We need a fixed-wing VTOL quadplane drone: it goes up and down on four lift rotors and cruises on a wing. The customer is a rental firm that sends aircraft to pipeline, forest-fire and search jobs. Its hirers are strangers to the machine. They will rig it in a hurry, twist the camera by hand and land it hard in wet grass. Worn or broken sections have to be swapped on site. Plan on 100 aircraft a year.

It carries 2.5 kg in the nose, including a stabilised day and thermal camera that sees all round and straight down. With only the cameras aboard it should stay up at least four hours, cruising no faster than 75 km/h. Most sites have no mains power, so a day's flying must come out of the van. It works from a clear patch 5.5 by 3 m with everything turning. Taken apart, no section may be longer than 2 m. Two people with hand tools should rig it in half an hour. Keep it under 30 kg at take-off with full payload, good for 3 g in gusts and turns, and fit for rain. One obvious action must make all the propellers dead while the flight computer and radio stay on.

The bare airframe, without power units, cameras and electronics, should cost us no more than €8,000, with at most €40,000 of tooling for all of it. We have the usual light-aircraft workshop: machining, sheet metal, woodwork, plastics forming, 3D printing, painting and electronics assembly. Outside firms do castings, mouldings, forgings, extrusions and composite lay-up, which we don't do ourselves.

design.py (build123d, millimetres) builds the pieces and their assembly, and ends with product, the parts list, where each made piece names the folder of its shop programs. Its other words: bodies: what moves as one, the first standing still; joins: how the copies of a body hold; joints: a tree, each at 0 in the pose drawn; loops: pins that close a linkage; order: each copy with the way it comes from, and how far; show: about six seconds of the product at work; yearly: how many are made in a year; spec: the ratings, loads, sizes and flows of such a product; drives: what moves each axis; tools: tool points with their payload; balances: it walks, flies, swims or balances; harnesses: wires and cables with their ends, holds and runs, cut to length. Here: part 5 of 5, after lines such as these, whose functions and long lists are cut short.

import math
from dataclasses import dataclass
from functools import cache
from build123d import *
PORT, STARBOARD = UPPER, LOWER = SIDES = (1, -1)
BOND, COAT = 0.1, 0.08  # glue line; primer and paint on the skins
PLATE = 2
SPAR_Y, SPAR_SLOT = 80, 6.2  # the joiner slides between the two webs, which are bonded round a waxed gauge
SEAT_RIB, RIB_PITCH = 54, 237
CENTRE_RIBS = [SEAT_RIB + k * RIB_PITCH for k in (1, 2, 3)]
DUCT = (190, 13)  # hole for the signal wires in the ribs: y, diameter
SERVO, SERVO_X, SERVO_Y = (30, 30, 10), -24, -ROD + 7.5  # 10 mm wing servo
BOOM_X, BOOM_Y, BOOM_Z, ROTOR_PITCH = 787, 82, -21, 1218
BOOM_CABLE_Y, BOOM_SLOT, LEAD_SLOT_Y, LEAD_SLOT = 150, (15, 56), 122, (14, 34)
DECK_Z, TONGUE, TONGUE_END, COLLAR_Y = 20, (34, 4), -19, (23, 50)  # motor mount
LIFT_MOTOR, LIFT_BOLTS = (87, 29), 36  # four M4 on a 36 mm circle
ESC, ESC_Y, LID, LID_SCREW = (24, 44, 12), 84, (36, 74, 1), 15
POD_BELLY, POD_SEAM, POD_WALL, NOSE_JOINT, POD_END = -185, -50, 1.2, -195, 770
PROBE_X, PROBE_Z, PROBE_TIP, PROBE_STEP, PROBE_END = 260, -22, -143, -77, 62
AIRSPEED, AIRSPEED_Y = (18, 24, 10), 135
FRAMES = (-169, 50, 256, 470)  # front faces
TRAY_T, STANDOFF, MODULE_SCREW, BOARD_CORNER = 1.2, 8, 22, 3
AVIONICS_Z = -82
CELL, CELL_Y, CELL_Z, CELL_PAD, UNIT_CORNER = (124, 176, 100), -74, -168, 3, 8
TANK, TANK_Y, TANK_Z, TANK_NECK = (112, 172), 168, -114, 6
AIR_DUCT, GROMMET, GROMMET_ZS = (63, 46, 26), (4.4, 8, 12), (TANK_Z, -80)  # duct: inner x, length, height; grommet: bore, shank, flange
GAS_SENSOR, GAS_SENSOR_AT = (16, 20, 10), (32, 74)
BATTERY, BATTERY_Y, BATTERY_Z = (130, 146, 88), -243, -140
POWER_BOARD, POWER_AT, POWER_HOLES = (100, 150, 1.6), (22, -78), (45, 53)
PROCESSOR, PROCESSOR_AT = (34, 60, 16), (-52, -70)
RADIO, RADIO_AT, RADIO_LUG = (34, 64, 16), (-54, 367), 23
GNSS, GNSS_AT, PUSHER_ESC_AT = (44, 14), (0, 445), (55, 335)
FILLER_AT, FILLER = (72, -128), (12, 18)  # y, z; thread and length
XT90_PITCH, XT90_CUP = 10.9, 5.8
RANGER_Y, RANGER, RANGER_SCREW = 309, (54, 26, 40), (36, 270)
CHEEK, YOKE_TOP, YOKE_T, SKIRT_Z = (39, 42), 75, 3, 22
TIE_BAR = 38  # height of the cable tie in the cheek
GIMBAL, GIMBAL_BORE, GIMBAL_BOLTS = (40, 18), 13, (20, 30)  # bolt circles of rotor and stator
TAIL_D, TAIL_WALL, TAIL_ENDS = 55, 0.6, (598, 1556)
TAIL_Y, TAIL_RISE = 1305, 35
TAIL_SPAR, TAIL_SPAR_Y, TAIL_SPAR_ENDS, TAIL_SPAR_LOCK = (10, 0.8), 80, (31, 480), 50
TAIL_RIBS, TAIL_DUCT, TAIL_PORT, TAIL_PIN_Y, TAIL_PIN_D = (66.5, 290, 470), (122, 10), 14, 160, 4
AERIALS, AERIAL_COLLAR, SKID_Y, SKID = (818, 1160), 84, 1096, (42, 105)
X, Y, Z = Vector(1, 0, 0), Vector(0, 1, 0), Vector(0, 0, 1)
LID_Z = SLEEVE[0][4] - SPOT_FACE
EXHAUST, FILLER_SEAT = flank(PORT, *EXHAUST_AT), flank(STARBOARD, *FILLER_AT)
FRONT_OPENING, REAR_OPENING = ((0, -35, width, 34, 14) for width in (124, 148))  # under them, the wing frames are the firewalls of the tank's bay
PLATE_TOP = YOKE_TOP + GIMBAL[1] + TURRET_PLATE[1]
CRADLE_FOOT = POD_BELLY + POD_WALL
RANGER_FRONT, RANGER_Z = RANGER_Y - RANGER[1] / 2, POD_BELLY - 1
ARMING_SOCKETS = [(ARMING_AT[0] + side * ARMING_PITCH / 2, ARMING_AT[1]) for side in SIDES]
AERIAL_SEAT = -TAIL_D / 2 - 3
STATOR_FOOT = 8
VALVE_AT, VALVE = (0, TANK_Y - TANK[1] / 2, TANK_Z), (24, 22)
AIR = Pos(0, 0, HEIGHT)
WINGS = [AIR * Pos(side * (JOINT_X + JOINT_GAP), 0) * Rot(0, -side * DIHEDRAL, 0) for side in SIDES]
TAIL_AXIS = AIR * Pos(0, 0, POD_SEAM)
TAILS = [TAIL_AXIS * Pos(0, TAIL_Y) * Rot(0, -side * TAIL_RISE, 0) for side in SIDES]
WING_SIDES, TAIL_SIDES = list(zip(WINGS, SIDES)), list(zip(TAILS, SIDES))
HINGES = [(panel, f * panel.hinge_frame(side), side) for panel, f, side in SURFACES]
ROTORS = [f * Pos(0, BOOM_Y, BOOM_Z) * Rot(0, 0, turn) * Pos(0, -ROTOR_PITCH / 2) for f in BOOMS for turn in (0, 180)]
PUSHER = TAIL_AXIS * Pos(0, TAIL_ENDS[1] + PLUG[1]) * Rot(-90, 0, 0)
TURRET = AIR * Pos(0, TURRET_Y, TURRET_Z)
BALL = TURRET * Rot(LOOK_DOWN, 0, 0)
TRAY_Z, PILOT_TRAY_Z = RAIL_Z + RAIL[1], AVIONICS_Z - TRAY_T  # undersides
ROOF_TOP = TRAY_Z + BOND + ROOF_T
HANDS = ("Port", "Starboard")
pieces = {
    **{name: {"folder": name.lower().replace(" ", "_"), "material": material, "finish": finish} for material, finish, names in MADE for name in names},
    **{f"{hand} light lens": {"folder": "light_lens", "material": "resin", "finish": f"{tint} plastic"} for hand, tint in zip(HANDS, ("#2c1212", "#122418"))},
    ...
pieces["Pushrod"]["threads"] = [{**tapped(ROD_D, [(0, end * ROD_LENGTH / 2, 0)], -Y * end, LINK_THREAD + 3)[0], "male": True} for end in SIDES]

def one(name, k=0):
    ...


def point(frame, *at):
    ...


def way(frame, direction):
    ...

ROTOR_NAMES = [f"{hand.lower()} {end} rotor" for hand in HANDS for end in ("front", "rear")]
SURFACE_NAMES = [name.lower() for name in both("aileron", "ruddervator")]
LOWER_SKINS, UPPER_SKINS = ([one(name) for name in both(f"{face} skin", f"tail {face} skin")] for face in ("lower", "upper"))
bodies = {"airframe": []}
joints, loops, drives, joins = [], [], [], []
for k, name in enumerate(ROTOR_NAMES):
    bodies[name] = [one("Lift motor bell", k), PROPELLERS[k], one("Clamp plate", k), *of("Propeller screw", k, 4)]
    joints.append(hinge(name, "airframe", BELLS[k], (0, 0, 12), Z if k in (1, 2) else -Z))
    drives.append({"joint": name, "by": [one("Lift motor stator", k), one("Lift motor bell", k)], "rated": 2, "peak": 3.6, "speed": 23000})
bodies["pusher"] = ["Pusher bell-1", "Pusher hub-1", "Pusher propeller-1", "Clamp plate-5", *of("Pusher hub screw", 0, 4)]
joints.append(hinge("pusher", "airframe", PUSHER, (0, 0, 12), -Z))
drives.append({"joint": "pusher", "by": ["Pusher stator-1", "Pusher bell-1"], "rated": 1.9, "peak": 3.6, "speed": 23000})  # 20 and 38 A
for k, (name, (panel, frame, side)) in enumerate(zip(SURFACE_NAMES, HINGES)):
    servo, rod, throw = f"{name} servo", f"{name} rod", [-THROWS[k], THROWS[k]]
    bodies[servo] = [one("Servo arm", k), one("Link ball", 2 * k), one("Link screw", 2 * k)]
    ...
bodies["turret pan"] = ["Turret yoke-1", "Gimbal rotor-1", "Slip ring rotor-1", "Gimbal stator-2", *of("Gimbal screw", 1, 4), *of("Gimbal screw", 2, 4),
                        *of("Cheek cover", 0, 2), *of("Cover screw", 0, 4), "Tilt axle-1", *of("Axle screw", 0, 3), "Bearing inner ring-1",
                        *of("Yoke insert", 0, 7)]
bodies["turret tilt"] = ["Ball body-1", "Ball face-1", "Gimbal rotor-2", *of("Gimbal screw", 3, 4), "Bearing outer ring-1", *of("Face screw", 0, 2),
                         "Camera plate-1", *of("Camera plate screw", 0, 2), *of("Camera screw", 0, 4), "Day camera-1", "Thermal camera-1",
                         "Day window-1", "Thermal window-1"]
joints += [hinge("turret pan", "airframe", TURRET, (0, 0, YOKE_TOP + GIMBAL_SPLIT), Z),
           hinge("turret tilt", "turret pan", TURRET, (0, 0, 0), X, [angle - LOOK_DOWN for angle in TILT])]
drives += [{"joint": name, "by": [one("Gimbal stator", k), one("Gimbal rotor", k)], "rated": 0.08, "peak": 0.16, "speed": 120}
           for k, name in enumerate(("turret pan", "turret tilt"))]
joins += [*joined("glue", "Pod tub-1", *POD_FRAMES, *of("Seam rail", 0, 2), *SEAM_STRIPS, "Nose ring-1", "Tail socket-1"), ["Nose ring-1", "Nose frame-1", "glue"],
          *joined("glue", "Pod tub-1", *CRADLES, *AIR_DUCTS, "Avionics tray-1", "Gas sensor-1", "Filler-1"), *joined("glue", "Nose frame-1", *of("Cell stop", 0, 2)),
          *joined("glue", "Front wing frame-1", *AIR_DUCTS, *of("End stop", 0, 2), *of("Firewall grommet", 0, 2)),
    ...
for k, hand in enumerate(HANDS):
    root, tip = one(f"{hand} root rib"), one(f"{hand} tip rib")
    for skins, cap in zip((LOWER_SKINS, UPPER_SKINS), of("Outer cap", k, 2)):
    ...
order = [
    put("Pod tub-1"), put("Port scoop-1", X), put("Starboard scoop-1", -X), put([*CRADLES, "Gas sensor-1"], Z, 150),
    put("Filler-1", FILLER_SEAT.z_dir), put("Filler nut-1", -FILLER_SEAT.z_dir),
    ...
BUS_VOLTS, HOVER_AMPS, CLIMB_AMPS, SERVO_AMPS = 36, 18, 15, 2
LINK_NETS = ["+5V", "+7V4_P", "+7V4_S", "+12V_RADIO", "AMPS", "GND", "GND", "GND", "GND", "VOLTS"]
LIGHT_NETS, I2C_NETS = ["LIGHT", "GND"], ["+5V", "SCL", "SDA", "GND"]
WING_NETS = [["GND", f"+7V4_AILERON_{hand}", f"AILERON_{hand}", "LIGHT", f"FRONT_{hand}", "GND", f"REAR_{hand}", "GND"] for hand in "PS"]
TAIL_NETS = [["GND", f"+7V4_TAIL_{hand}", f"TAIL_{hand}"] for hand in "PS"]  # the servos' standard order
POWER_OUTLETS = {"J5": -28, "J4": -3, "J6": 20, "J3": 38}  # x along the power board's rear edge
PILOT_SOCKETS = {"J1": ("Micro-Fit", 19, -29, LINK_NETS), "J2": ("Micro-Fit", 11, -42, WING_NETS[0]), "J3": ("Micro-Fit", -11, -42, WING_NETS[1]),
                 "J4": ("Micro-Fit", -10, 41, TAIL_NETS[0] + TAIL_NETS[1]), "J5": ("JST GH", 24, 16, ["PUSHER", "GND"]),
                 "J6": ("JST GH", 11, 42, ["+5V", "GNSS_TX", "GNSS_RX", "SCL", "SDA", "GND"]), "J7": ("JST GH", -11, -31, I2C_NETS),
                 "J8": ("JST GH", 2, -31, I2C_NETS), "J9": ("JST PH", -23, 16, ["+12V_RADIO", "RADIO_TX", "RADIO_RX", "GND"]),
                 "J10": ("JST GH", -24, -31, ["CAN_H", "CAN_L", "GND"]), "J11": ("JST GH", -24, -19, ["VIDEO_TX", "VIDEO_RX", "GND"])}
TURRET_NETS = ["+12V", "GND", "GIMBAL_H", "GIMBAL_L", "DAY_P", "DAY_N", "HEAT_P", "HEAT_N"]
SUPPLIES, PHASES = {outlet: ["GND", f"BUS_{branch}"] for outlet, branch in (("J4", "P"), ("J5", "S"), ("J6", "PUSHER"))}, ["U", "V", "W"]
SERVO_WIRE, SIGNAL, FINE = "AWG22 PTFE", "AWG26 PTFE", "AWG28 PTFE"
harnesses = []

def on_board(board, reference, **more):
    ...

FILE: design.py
def on_unit(copy, by, at, out, frame=AIR, row=None, **more):
    row = row or (Y if abs(out.X) > 0.9 else X)
    return {"on": copy, "by": by, "at": point(frame, *at), "out": way(frame, out), "row": way(frame, row), **more}


def inline(by, mate, at, out, frame=AIR, **more):
    return {"by": by, "mates": mate, "at": point(frame, *at), "out": way(frame, out), "row": way(frame, Y if abs(out.X) > 0.9 else X), **more}


def breakout(at, along, frame=AIR):
    return {"at": point(frame, *at), "along": way(frame, along)}


def taped(copy, at, along, frame=AIR):
    return {"by": "tape", "on": copy, **breakout(at, along, frame)}


def tied(copy, at, along, frame=AIR):
    return {"tie": copy, **breakout(at, along, frame)}


def run(*via, frame=AIR, cover=None):
    via = [point(frame, *item) if isinstance(item, tuple) else item for item in via]
    return {"via": via, "cover": cover} if cover else via


def wires(nets, source, target, size, amps, first=(1, 1)):
    """One wire for each net, pin after pin; amps flow in the supply wires and the phases."""
    colours = {"GND": "black", "BAT": "red", "CELL": "red", "BUS": "red", "+12V": "orange", "+7V4": "red", "+5V": "red", "U": "blue", "V": "yellow", "W": "black"}
    rails = [net.split("_")[0] for net in nets]
    return [[net, f"{source}.{first[0] + k}", f"{target}.{first[1] + k}", f"{size} {colours.get(rail, ('white', 'green', 'blue')[k % 3])}",
             amps if rail in colours else 0.06] for k, (net, rail) in enumerate(zip(nets, rails))]


def pairs(nets, source, target, first=(1, 1)):
    """One screened twisted pair for each two nets, pin after pin."""
    return [{"kind": "2x0.05 screened twisted pair, robot cable", "d": 1.4, "from": source, "to": target,
             "cores": [[nets[k + i], str(first[0] + k + i), str(first[1] + k + i), colour, 0.06] for i, colour in enumerate(("white", "blue"))]}
            for k in range(0, len(nets), 2)]


def harness(name, after, ends, runs, wires=(), cables=(), holds=None):
    harnesses.append({"name": name, "after": after, "ends": ends, "holds": holds or {}, "runs": runs, "wires": list(wires), "cables": list(cables)})


def lead(name, after, a, b, via, nets, size, amps, holds=None, **style):
    """A harness without branches."""
    harness(name, after, {"a": a, "b": b}, [run("a", *via, "b", **style)], wires(nets, "a", "b", size, amps), holds=holds)


def line(name, after, a, b, via, kind, d, holds=None):
    """A hose or a ready-made cable."""
    harness(name, after, {"a": a, "b": b}, [run("a", *via, "b")], cables=[{"kind": kind, "d": d, "from": "a", "to": "b"}], holds=holds)


# In the pod, before the deck goes on
POD_OPEN, POWER_PCB, PILOT_PCB = "Tray screw-1", "Power board-1", "Autopilot board-1"
CELL_BACK, MODULE_Z, ESC_Z = CELL_Y + CELL[1] / 2, AVIONICS_Z + 9, AVIONICS_Z + ESC[2] / 2
PROCESSOR_ENDS, RADIO_ENDS, PUSHER_ESC_ENDS = ((at[1] - size[1] / 2, at[1] + size[1] / 2) for at, size in
                                               ((PROCESSOR_AT, PROCESSOR), (RADIO_AT, RADIO), (PUSHER_ESC_AT, ESC)))
for k, (reference, (x, _)) in enumerate(zip(("J1", "J9"), ARMING_SOCKETS)):
    lead(f"Battery lead {k + 1}", POD_OPEN, on_unit("Battery-1", "lead", (x, -250, BATTERY_Z + BATTERY[2]), Z, row=-X, pitch=XT90_PITCH),
         on_board(POWER_PCB, reference, keyed="alike: either of the pack's outputs"), [105, (x, -228, -24)], ["GND", "BAT"], "AWG10 silicone", 2 * HOVER_AMPS + 1)
lead("Charge lead", POD_OPEN, on_unit("Fuel cell-1", "lead", (48, CELL_BACK, -84), Y), on_board(POWER_PCB, "J3"),
     [75, (50, 30, -72), (56, 31, -54)], ["GND", "CELL"], "AWG16 silicone", 7)
VALVE_Y = VALVE_AT[1] - VALVE[1] / 2
harness("Tank loom", "@tank",
        {"cell": on_unit("Fuel cell-1", "JST PH 5", (0, CELL_BACK, GROMMET_ZS[1]), Y, fitted_in_place=True),
         "valve": on_unit("Fuel valve-1", "M8 3", (VALVE[0] / 2, VALVE_Y, TANK_Z), X),
         "gas": on_unit("Gas sensor-1", "lead", (GAS_SENSOR_AT[0], GAS_SENSOR_AT[1] + 7, CRADLE_FOOT + BOND + GAS_SENSOR[2]), Z)},
        [run("cell", 75, (0, FRAMES[1], GROMMET_ZS[1]), (4, 66, GROMMET_ZS[1]), "fork", cover="twisted"), run("fork", 90, (56, 70, -92), (66, VALVE_Y, -108), "valve", cover="twisted"),
         run("fork", 110, (42, 82, -100), (36, 82, -140), "gas", cover="twisted")],
        [*wires(["+12V", "GND"], "cell", "valve", SIGNAL, 0.2), *wires(["+5V", "GAS", "GND"], "cell", "gas", SIGNAL, 0.06, (3, 1))],
        holds={"fork": breakout((24, 72, GROMMET_ZS[1]), X)})
line("Fuel hose", "@tank", on_unit("Fuel valve-1", "fitting", (0, VALVE_AT[1] - VALVE[1], TANK_Z), -Y),
     on_unit("Fuel cell-1", "fitting", (0, CELL_BACK, TANK_Z), Y), [47], "FKM hose 4x2", 4)
line("Fill hose", "@tank", on_unit("Filler-1", "fitting", (0, 0, BOND / 2 - FILLER[1]), -Z, AIR * FILLER_SEAT.location),
     on_unit("Fuel valve-1", "fitting", (-VALVE[0] / 2, VALVE_Y, TANK_Z), -X), [58], "braided PTFE hose 5x2, 50 bar", 5)
lead("Processor supply", POD_OPEN, on_board(POWER_PCB, "J8"), on_unit("Video processor-1", "JST PH 2", (-48, -60, TRAY_Z + TRAY_T + PROCESSOR[2]), Z, row=Y),
     [45, (-34, -60, -22)], ["+12V", "GND"], "AWG24 PTFE", 1.3, cover="twisted")
lead("Autopilot link", POD_OPEN, on_board(POWER_PCB, "J7"), on_board(PILOT_PCB, "J1"),
     [122, (64, -32, -17), "frame", 66, (70, 76, -39), "front", 124, "rear", 147, (64, 257, -40), (36, 318, -34)], LINK_NETS, "AWG20 PTFE", 2 * SERVO_AMPS,
     {"frame": taped("Front wing frame-1", (FRONT_OPENING[2] / 2 - 3.4, FRAMES[1] + PLATE / 2, FRONT_OPENING[1]), Y),  # its plugs pass this opening
      **{name: taped("Tank roof-1", (81, y, ROOF_TOP + 3.7), Y) for name, y in (("front", 105), ("rear", 228))}}, cover="braid")
lead("Pusher feed", POD_OPEN, on_board(POWER_PCB, "J6"), on_unit("Speed controller-5", "lead", (PUSHER_ESC_AT[0], PUSHER_ESC_ENDS[0], ESC_Z), -Y),
     [120, (50, 51, -43), "front", 71, "rear", 140, (58, 257, -46)], SUPPLIES["J6"], "AWG14 silicone", CLIMB_AMPS,
     {name: taped("Tank roof-1", (72.5, y, ROOF_TOP + 3.8), Y) for name, y in (("front", 120), ("rear", 190))}, cover="braid")
lead("Pusher signal", POD_OPEN, on_board(PILOT_PCB, "J5"), on_unit("Speed controller-5", "lead", (PUSHER_ESC_AT[0], 345, AVIONICS_Z + ESC[2]), Z),
     [70, (42, 366, -52)], PILOT_SOCKETS["J5"][3], FINE, 0.1, cover="twisted")
lead("Satellite lead", POD_OPEN, on_board(PILOT_PCB, "J6"), on_unit("Satellite receiver-1", "lead", (GNSS[0] / 2, GNSS_AT[1], MODULE_Z), X),
     [65, (22, 420, -55), (32, 437, -64)], PILOT_SOCKETS["J6"][3], FINE, 0.1)
lead("Rangefinder lead", POD_OPEN, on_board(PILOT_PCB, "J7", keyed="colour and length"),
     on_unit("Rangefinder-1", "lead", (-15, RANGER_Y, RANGER_Z + RANGER[2]), Z), [65, (-14, 334, -54), "tray", 125, (-20, 294, -73), (-20, 282, -72), (-20, 277, -85), (-18, 286, -110)], I2C_NETS, FINE, 0.2,
     {"tray": taped("Avionics tray-1", (-20, 311, AVIONICS_Z + 1.2), Y)}, cover="twisted")
lead("Radio lead", POD_OPEN, on_board(PILOT_PCB, "J9"), on_unit("Radio-1", "JST PH 4", (RADIO_AT[0] + 6, RADIO_AT[1], AVIONICS_Z + RADIO[2]), Z),
     [60, (-33, 378, -46)], PILOT_SOCKETS["J9"][3], SIGNAL, 0.7)
harness("Data loom", POD_OPEN,
        {"video": on_unit("Video processor-1", "JST GH 7", (-56, PROCESSOR_ENDS[1], -45), Y), "cell": on_unit("Fuel cell-1", "JST GH 3", (-40, CELL_BACK, -78), Y),
         "radio": on_unit("Radio-1", "JST GH 4", (RADIO_AT[0], RADIO_ENDS[0], MODULE_Z), -Y),
         "can": on_board(PILOT_PCB, "J10", keyed="colour"), "serial": on_board(PILOT_PCB, "J11", keyed="colour")},
        [run("video", 124, (-74, 20, -46), (-78, 50, -48), "front", 42, "middle", 88, "rear", 85, (-62, 257, -45), "fork", cover="braid"),
         run("cell", 149, (-44, 28, -66), (-46, 27, -50), (-52, 50, -38), (-70, 86, -45), "middle"), run("fork", 65, "radio"),
         run("fork", 90, (-30, 326, -42), "can"), run("fork", 105, (-32, 340, -40), "serial", cover="twisted")],
        [*wires(["GND"], "can", "cell", FINE, 0.1, (3, 3)), *wires(PILOT_SOCKETS["J11"][3], "serial", "video", FINE, 0.1)],
        [*pairs(PILOT_SOCKETS["J10"][3][:2], "can", "cell"), *pairs(["ETH_TX_P", "ETH_TX_N", "ETH_RX_P", "ETH_RX_N"], "radio", "video", (1, 4))],
        {**{name: taped("Tank roof-1", (-79, y, ROOF_TOP + 2.4), Y) for name, y in (("front", 77), ("middle", 118), ("rear", 205))},
         "fork": breakout((-54, 280, -48), Y)})

# From the pod into the centre wing; the plug pairs lie under the wing's port
WING_OPEN, WING_ON = "@probe", "@centre wing"
WING_TAPES = (("root", 98), ("inner", 240), ("middle", 380), ("outer", 470), ("end", 610))
SIGNAL_PAIR, SIGNAL_Y, POWER_Y = (0, 205, -36), DUCT[0], 138
harness("Signal feed", POD_OPEN,
        {"port": on_board(PILOT_PCB, "J2", keyed="colour"), "starboard": on_board(PILOT_PCB, "J3", keyed="colour"), "air": on_board(PILOT_PCB, "J8", keyed="colour and length"),
         "wing": inline("Micro-Fit 2x10", "Wing signals.pod", SIGNAL_PAIR, Y, after=WING_ON)},
        [run("wing", 62, "fork", cover="braid"), run("fork", 75, (14, 316, -38), "port"), run("fork", 75, (-4, 316, -38), "starboard"), run("fork", 90, (6, 328, -40), "air")],
        [*(wire for k, end in enumerate(("port", "starboard")) for wire in (
            *wires(WING_NETS[k][:2], end, "wing", SERVO_WIRE, SERVO_AMPS, (1, 8 * k + 1)), *wires(WING_NETS[k][2:], end, "wing", SIGNAL, 0.1, (3, 8 * k + 3)))),
         *wires(I2C_NETS, "air", "wing", SIGNAL, 0.1, (1, 17))], holds={"fork": breakout((0, 272, -38), Y)})
wing_ends = {"pod": inline("Micro-Fit 2x10", "Signal feed.wing", SIGNAL_PAIR, -Y, after=WING_ON, fitted_in_place=True),
             "air": on_unit("Airspeed sensor-1", "lead", (PROBE_X, AIRSPEED_Y + AIRSPEED[1] / 2, PROBE_Z), Y)}
wing_holds, wing_wires = {"fork": breakout((0, 182, -6), Z)}, wires(I2C_NETS, "pod", "air", SIGNAL, 0.1, (17, 1))
wing_runs = [run("pod", 40, "fork"), run("Port inner", 72, (PROBE_X - 5, SIGNAL_Y, 2), (PROBE_X, SIGNAL_Y - 6, -12), "air")]
for side in SIDES:
    line(("Pitot hose", "Static hose")[side < 0], "Airspeed sensor-1", on_unit("Pitot tube-1", "fitting", (PROBE_X + side * 2.5, PROBE_END, PROBE_Z), Y),
         on_unit("Airspeed sensor-1", "fitting", (PROBE_X + side * 4, AIRSPEED_Y - AIRSPEED[1] / 2, PROBE_Z), -Y), [62], "silicone hose 3x1.5", 3)

for k, (hand, side, wing, (_, hinges, _)) in enumerate(zip(HANDS, SIDES, WINGS, HINGES)):
    out, floor, outlet = X * side, "Centre lower skin-1", ("J4", "J5")[k]
    x = POWER_AT[0] + POWER_OUTLETS[outlet]
    feed_pair, boom_pair, throttle_pair, panel_pair = (x, 96, -38), (side * 700, POWER_Y, 10), (side * 715, 159, 9), (side * 880, 152, 16)
    lead(f"{hand} feed", POD_OPEN, on_board(POWER_PCB, outlet, keyed="alike: both carry the bus"),
         inline("XT90", f"{hand} wing power.a", feed_pair, -Y, after=WING_ON), [62], SUPPLIES[outlet], "AWG10 silicone", 2 * HOVER_AMPS)
    lead(f"{hand} wing power", WING_OPEN, inline("XT90", f"{hand} feed.b", feed_pair, Y, after=WING_ON),
         inline("XT90", f"{hand} boom.power", boom_pair, -out, after=f"@{hand.lower()} boom"),
         [145 + 5 * k, (x, POWER_Y + 6, -20), (side * 28, POWER_Y + 6, 9), (side * SEAT_RIB, POWER_Y + 2, 13), "root", 143, "inner", 144, (side * CENTRE_RIBS[0], POWER_Y, 12), "middle",
          91, "outer", 240, (side * CENTRE_RIBS[1], POWER_Y, 12), (side * 552, POWER_Y - 4, 7), (side * 600, 178, 7), (side * 650, POWER_Y - 2, 8)],  # a bow lets the plugs out through the port
         SUPPLIES[outlet], "AWG10 silicone", 2 * HOVER_AMPS, {name: taped(floor, (side * at, POWER_Y, 7.6), X) for name, at in WING_TAPES[:-1]}, cover="braid")
    wing_ends |= {f"{hand} boom": inline("JST SM 4", f"{hand} boom.throttle", throttle_pair, -out, after=f"@{hand.lower()} boom", fitted_in_place=True),
                  f"{hand} panel": inline("Micro-Fit 2x2", f"{hand} outer wing.root", panel_pair, -out, after=f"@{hand.lower()} outer wing", fitted_in_place=True)}
    wing_holds |= {f"{hand} {name}": taped(floor, (side * at, SIGNAL_Y, 4), X) for name, at in WING_TAPES}
    wing_runs += [run("fork", 110, (side * 20, 188, 8), (side * SEAT_RIB, SIGNAL_Y, 10), f"{hand} root", 143, f"{hand} inner", 143, (side * CENTRE_RIBS[0], SIGNAL_Y, 10),
                      f"{hand} middle", 91, f"{hand} outer", 143, (side * CENTRE_RIBS[1], SIGNAL_Y, 10), f"{hand} end", cover="braid"),
                  run(f"{hand} end", 110, f"{hand} boom", cover="twisted"),
                  run(f"{hand} end", 274, (side * CENTRE_RIBS[2], SIGNAL_Y, 10), (side * 810, 178, 10), (side * 842, 154, 15), f"{hand} panel", cover="braid")]
    wing_wires += [*wires(WING_NETS[k][:2], "pod", f"{hand} panel", SERVO_WIRE, SERVO_AMPS, (8 * k + 1, 1)), *wires(WING_NETS[k][2:4], "pod", f"{hand} panel", SIGNAL, 0.1, (8 * k + 3, 3)),
                   *wires(WING_NETS[k][4:], "pod", f"{hand} boom", SIGNAL, 0.1, (8 * k + 5, 1))]

    ends = {"power": inline("XT90", f"{hand} wing power.b", boom_pair, out, after=f"@{hand.lower()} boom", fitted_in_place=True),
            "throttle": inline("JST SM 4", f"Wing signals.{hand} boom", throttle_pair, out, after=f"@{hand.lower()} boom", fitted_in_place=True)}
    runs, cores = [run("power", 82, (side * CENTRE_RIBS[2], POWER_Y + 2, 13), "fork"), run("throttle", 71, (side * CENTRE_RIBS[2], 159, 13), "fork")], []
    for i, (name, ahead) in enumerate((("front", -1), ("rear", 1))):
        rotor, controller, z = ROTORS[2 * k + i], one("Speed controller", 2 * k + i), LID_Z - ESC[2] / 2
        ends[name] = on_unit(controller, "solder", (0, ESC_Y + ESC[1] / 2, z - 2), Y, rotor)
        runs.append(run("fork", 528 - ahead * (BOOM_CABLE_Y - BOOM_Y), (side * BOOM_X, BOOM_CABLE_Y + ahead * 30, BOOM_Z), point(rotor, 0, 160, 0),
                        point(rotor, 0, LEAD_SLOT_Y + 2, 14), name, cover="braid"))
        cores += [*wires(SUPPLIES[outlet], "power", name, "AWG12 silicone", HOVER_AMPS), *wires(WING_NETS[k][4 + 2 * i:][:2], "throttle", name, SIGNAL, 0.1, (2 * i + 1, 3))]
        lead(f"{hand} {name} phases", controller, on_unit(controller, "solder", (0, ESC_Y - ESC[1] / 2, z - 2), -Y, rotor),
             on_unit(one("Lift motor stator", 2 * k + i), "lead", (0, LIFT_MOTOR[0] / 2 - 12, DECK_Z + STATOR_FOOT / 2), Y, rotor), [34], PHASES, "AWG16 silicone", HOVER_AMPS)
    harness(f"{hand} boom", one("Speed controller", 2 * k + 1), ends, runs, cores, holds={"fork": breakout((side * BOOM_X, BOOM_CABLE_Y, -3), Z)})

    harness(f"{hand} outer wing", one("Servo screw", 2 * k),
            {"root": inline("Micro-Fit 2x2", f"Wing signals.{hand} panel", panel_pair, out, after=f"@{hand.lower()} outer wing"),
             "servo": on_unit(one("Servo case", k), "lead", (side * (SERVO_X - SERVO[0] / 2), SERVO_Y, 0), -out, hinges),
             "light": on_board(one("Light board", k), "J1", out=way(wing, -out))},
            [run("root", 125, (side * 62, 176, 9), (side * 76, 196, 8), (side * 88, 172, 7), "fork", 150, (side * 185, 150, 7), "servo", frame=wing, cover="twisted"),
             run("fork", 460, (side * 185, 116, 6), (side * 267, 112, 8), (side * 365, 112, 6), "a", 316, "b", 316, "c", 316, "d", 115, "light", frame=wing, cover="twisted")],
            [*wires(WING_NETS[k][:3], "root", "servo", SERVO_WIRE, SERVO_AMPS), *wires(LIGHT_NETS[:1], "root", "light", FINE, 0.06, (4, 1)),
             *wires(LIGHT_NETS[1:], "root", "light", FINE, 0.06, (1, 2))],
            holds={"fork": taped(LOWER_SKINS[k], (side * 110, 148, 2.8), X, wing),
                   **{name: taped(LOWER_SKINS[k], (side * (530 + 315 * i), 112, 2.4), X, wing) for i, name in enumerate("abcd")}})
harness("Wing signals", WING_OPEN, wing_ends, wing_runs, wing_wires, holds=wing_holds)

# Through the tail boom
TAIL_ON = "@tail"

harness("Pusher phases", "@pusher motor",
        {"phases": on_unit("Speed controller-5", "MR60", (PUSHER_ESC_AT[0], PUSHER_ESC_ENDS[1], ESC_Z), Y, after=TAIL_ON, fitted_in_place=True),
         "index": on_unit("Speed controller-5", "JST GH 3", (PUSHER_ESC_AT[0] + 5, PUSHER_ESC_ENDS[1] - 4, AVIONICS_Z + ESC[2]), Z, after=TAIL_ON),
         "motor": on_unit("Pusher stator-1", "lead", (0, 0, 0), -Z, PUSHER)},
        [run("phases", 62, "fork"), run("index", 100, (59, 375, -50), "fork", cover="twisted"), run("fork", 190, (36, 470, -56), "mouth", 954, (20, 900, -56), (20, 1300, -56), "motor", cover="braid")],
        [*wires(PHASES, "phases", "motor", "AWG14 silicone", 20), *wires(["+5V", "INDEX", "GND"], "index", "motor", FINE, 0.02, (1, 4))],
        holds={"fork": breakout((46, 432, -64), Y), "mouth": taped("Tail boom-1", (21.8, TAIL_ENDS[0] + 15, POD_SEAM), Y)})
for k, y in enumerate(AERIALS):
    line(f"Aerial cable {k + 1}", "Blade aerial-1", on_unit("Radio-1", "SMA", (RADIO_AT[0] + 14 * k - 7, RADIO_ENDS[1], MODULE_Z), Y, after=TAIL_ON, keyed="alike: either aerial"),
         on_unit(one("Blade aerial", k), "lead", (0, y, AERIAL_SEAT + 3), Z, TAIL_AXIS), [215, (6 * k - 42, 470, -56), "mouth", y - TAIL_ENDS[0] + 8, (-6, y - 30, -52)], "coax", 1.8,
         {"mouth": taped("Tail boom-1", (-25, TAIL_ENDS[0] + 15, POD_SEAM + 6 * k - 3), Y)})
ends, runs = {"pilot": on_board(PILOT_PCB, "J4", after=TAIL_ON)}, [run("pilot", 220, (-6, 440, -38), (-4, 560, -32), "mouth", 790, (-8, 1100, -42), "fork", cover="braid")]
for k, (hand, (frame, side)) in enumerate(zip(HANDS, TAIL_SIDES)):
    pair, fitted_at = (side * 50, TAIL_DUCT[0], 0), f"@{hand.lower()} tail panel"
    ends[hand] = inline("JST SM 3", f"{hand} tail servo.a", pair, -X * side, frame, after=fitted_at)
    runs.append(run("fork", 55, (side * 16, TAIL_DUCT[0] - 4, 0), hand, frame=frame, cover="braid"))
    lead(f"{hand} tail servo", one("Servo screw", 2 * k + 4), inline("JST SM 3", f"Tail signals.{hand}", pair, X * side, frame, after=fitted_at),
         on_unit(one("Servo case", k + 2), "lead", (side * (SERVO_X - SERVO[0] / 2), SERVO_Y, 0), -X * side, HINGES[k + 2][1]),
         [200, (side * 80, TAIL_DUCT[0], 0), (side * 104, 158, 0), (side * 130, 98, 0)], TAIL_NETS[k], SERVO_WIRE, SERVO_AMPS, frame=frame, cover="twisted")  # slack to draw the panel off
harness("Tail signals", "Tail root-1", ends, runs, [wire for k, hand in enumerate(HANDS) for wire in wires(TAIL_NETS[k], "pilot", hand, SERVO_WIRE, SERVO_AMPS, (3 * k + 1, 1))],
        holds={"mouth": taped("Tail boom-1", (0, TAIL_ENDS[0] + 15, POD_SEAM + 24.3), Y), "fork": breakout((0, TAIL_Y + 90, POD_SEAM + 8), Y)})

# Turret: the nose's loom has a loop and a plug pair over the battery, parted with the nose drawn 100 forward.
# The pan motor stands before the slip ring; behind it the leads run down inside both cheeks.
NOSE_PAIR = (-35, -225, -30)


def turret_cores(source, *targets):
    """Supply wires and pairs, from the source's pins 1 to 8 and 9 to 12, to two targets (end, first pin)."""
    groups = list(zip((TURRET_NETS, TURRET_NETS[:4]), (1, 9), targets))
    return ([wire for nets, pin, (end, first) in groups for wire in wires(nets[:2], source, end, FINE, 0.9, (pin, first))],
            [pair for nets, pin, (end, first) in groups for pair in pairs(nets[2:], source, end, (pin + 2, first + 2))])


harness("Payload feed", POD_OPEN,
        {"video": on_unit("Video processor-1", "JST GH 12", (PROCESSOR_AT[0], PROCESSOR_ENDS[0], -45), -Y),
         "nose": inline("Micro-Fit 2x6", "Nose loom.pod", NOSE_PAIR, Y, after="@nose")},
        [run("video", 120, (-42, -169, -34), "nose", cover="braid")], *turret_cores("video", ("nose", 1), ("nose", 9)))
harness("Nose loom", "Damper screw-1",
        {"pod": inline("Micro-Fit 2x6", "Payload feed.nose", NOSE_PAIR, -Y, after="@nose", fitted_in_place=True),
         "ring": on_unit("Slip ring case-1", "lead", (0, 0, PLATE_TOP + 2), Z, TURRET),
         "pan": on_unit("Gimbal stator-1", "JST SH 4", (0, GIMBAL[0] / 2, YOKE_TOP + 13), Y, TURRET)},
        [run("pod", 230, (-30, -270, -30), (10, -282, -28), (50, -305, -28), (20, -330, -20), "crown", 60, "fork", cover="braid"),
         run("fork", 90, (0, -452, -52), "ring"), run("fork", 80, (0, -418, -76), "pan")],
        *turret_cores("pod", ("ring", 1), ("pan", 1)), {"crown": taped("Nose crown-1", (0, -360, -7.6), Y), "fork": breakout((0, -404, -36), Y + Z)})
harness("Turret loom", "Axle screw-1",
        {"ring": on_unit("Slip ring rotor-1", "lead", (0, 0, YOKE_TOP - YOKE_T), -Z, TURRET, row=Y, pitch=0.8),
         "tilt": on_unit("Gimbal stator-2", "JST SH 4", (CHEEK[0], 0, 11), X, TURRET),
         "day": on_unit("Day camera-1", "JST SH 8", (-15, 0, 0), -X, BALL, fitted_in_place=True)},
        [run("ring", 112, (14, 0, 66), (40, 0, 62), (50, 0, 48), (54, 0, 22), "tilt", frame=TURRET),
         run("ring", 75, (-14, 0, 66), (-40, 0, 62), "cheek", 73, (-52, 0, 12), (-42, 0, 0), "day", frame=TURRET)],
        [*wires(TURRET_NETS[:2], "ring", "tilt", FINE, 0.5), *wires(TURRET_NETS[:2], "ring", "day", FINE, 0.4)],
        [*pairs(TURRET_NETS[2:4], "ring", "tilt", (3, 3)), *pairs(TURRET_NETS[2:], "ring", "day", (3, 3))],
        holds={"cheek": tied("Turret yoke-1", (-CHEEK[1] - 1.8, 0, TIE_BAR), Z, TURRET)})
lead("Thermal lead", "Camera screw-1", on_unit("Day camera-1", "JST SH 4", (-9.5, 5, -13), -Z, BALL, row=Y),
     on_unit("Thermal camera-1", "JST SH 4", (-3.5, 5, -32), -X, BALL), [23, (-11, 5, -28)], TURRET_NETS[:2] + TURRET_NETS[6:], FINE, 0.1, frame=BALL, cover="twisted")


def flight(turns, pusher, roll=0, pitch=0, yaw=0, pan=0, tilt=0):
    angles = (roll, -roll, pitch + yaw, pitch - yaw)
    return {**{name: 360 * turns for name in ROTOR_NAMES}, "pusher": 360 * pusher,
            **{f"{name} servo": angle for name, angle in zip(SURFACE_NAMES, angles)}, "turret pan": pan, "turret tilt": tilt}


product = {
    "name": "Long-endurance VTOL quadplane",
    "yearly": 100,
    "pieces": pieces, "bodies": bodies, "joins": joins, "joints": joints, "loops": loops, "drives": drives, "order": order, "harnesses": harnesses,
    "tools": [{"on": "Nose chin-1", "at": point(TURRET, 0, 0, 0), "payload_kg": 2.5}],  # all that the nose may carry, the turret included
    "balances": True,
    "show": [{"move": flight(3, 0, tilt=75), "seconds": 1.5, "steady": True},
             {"move": flight(6, 2, pitch=-25, pan=-90, tilt=30), "seconds": 1.5, "steady": True},
             {"move": flight(7, 6, roll=20, yaw=25, pan=120, tilt=-10), "seconds": 1.5, "steady": True},
             {"move": flight(8, 9, roll=-20, yaw=-25, pan=270, tilt=40), "seconds": 1.2, "steady": True},
             {"move": flight(11, 10, pan=360), "seconds": 1.3, "steady": True}],
    "spec": {"grams": 21000, "size": [4900, None, None], "volts": 44.4,
             "loads": [{"on": "Motor mount-1", "newtons": 106, "way": [0, 0, 1], "at": point(ROTORS[0], 0, 0, DECK_Z)},  # full thrust
                       {"on": "Outer spar web-1", "newtons": 130, "way": [0, 0, 1], "at": point(WINGS[0], 700, SPAR_Y, 15)},  # an outer panel at 3 g
                       {"on": "Tail spar-1", "newtons": 44, "way": way(TAILS[0], Z), "at": point(TAILS[0], 355, TAIL_SPAR_Y, 0)},  # full lift of a tail panel
                       {"joint": "port aileron", "newton_metres": 0.3}]},  # full throw at 93 km/h
}
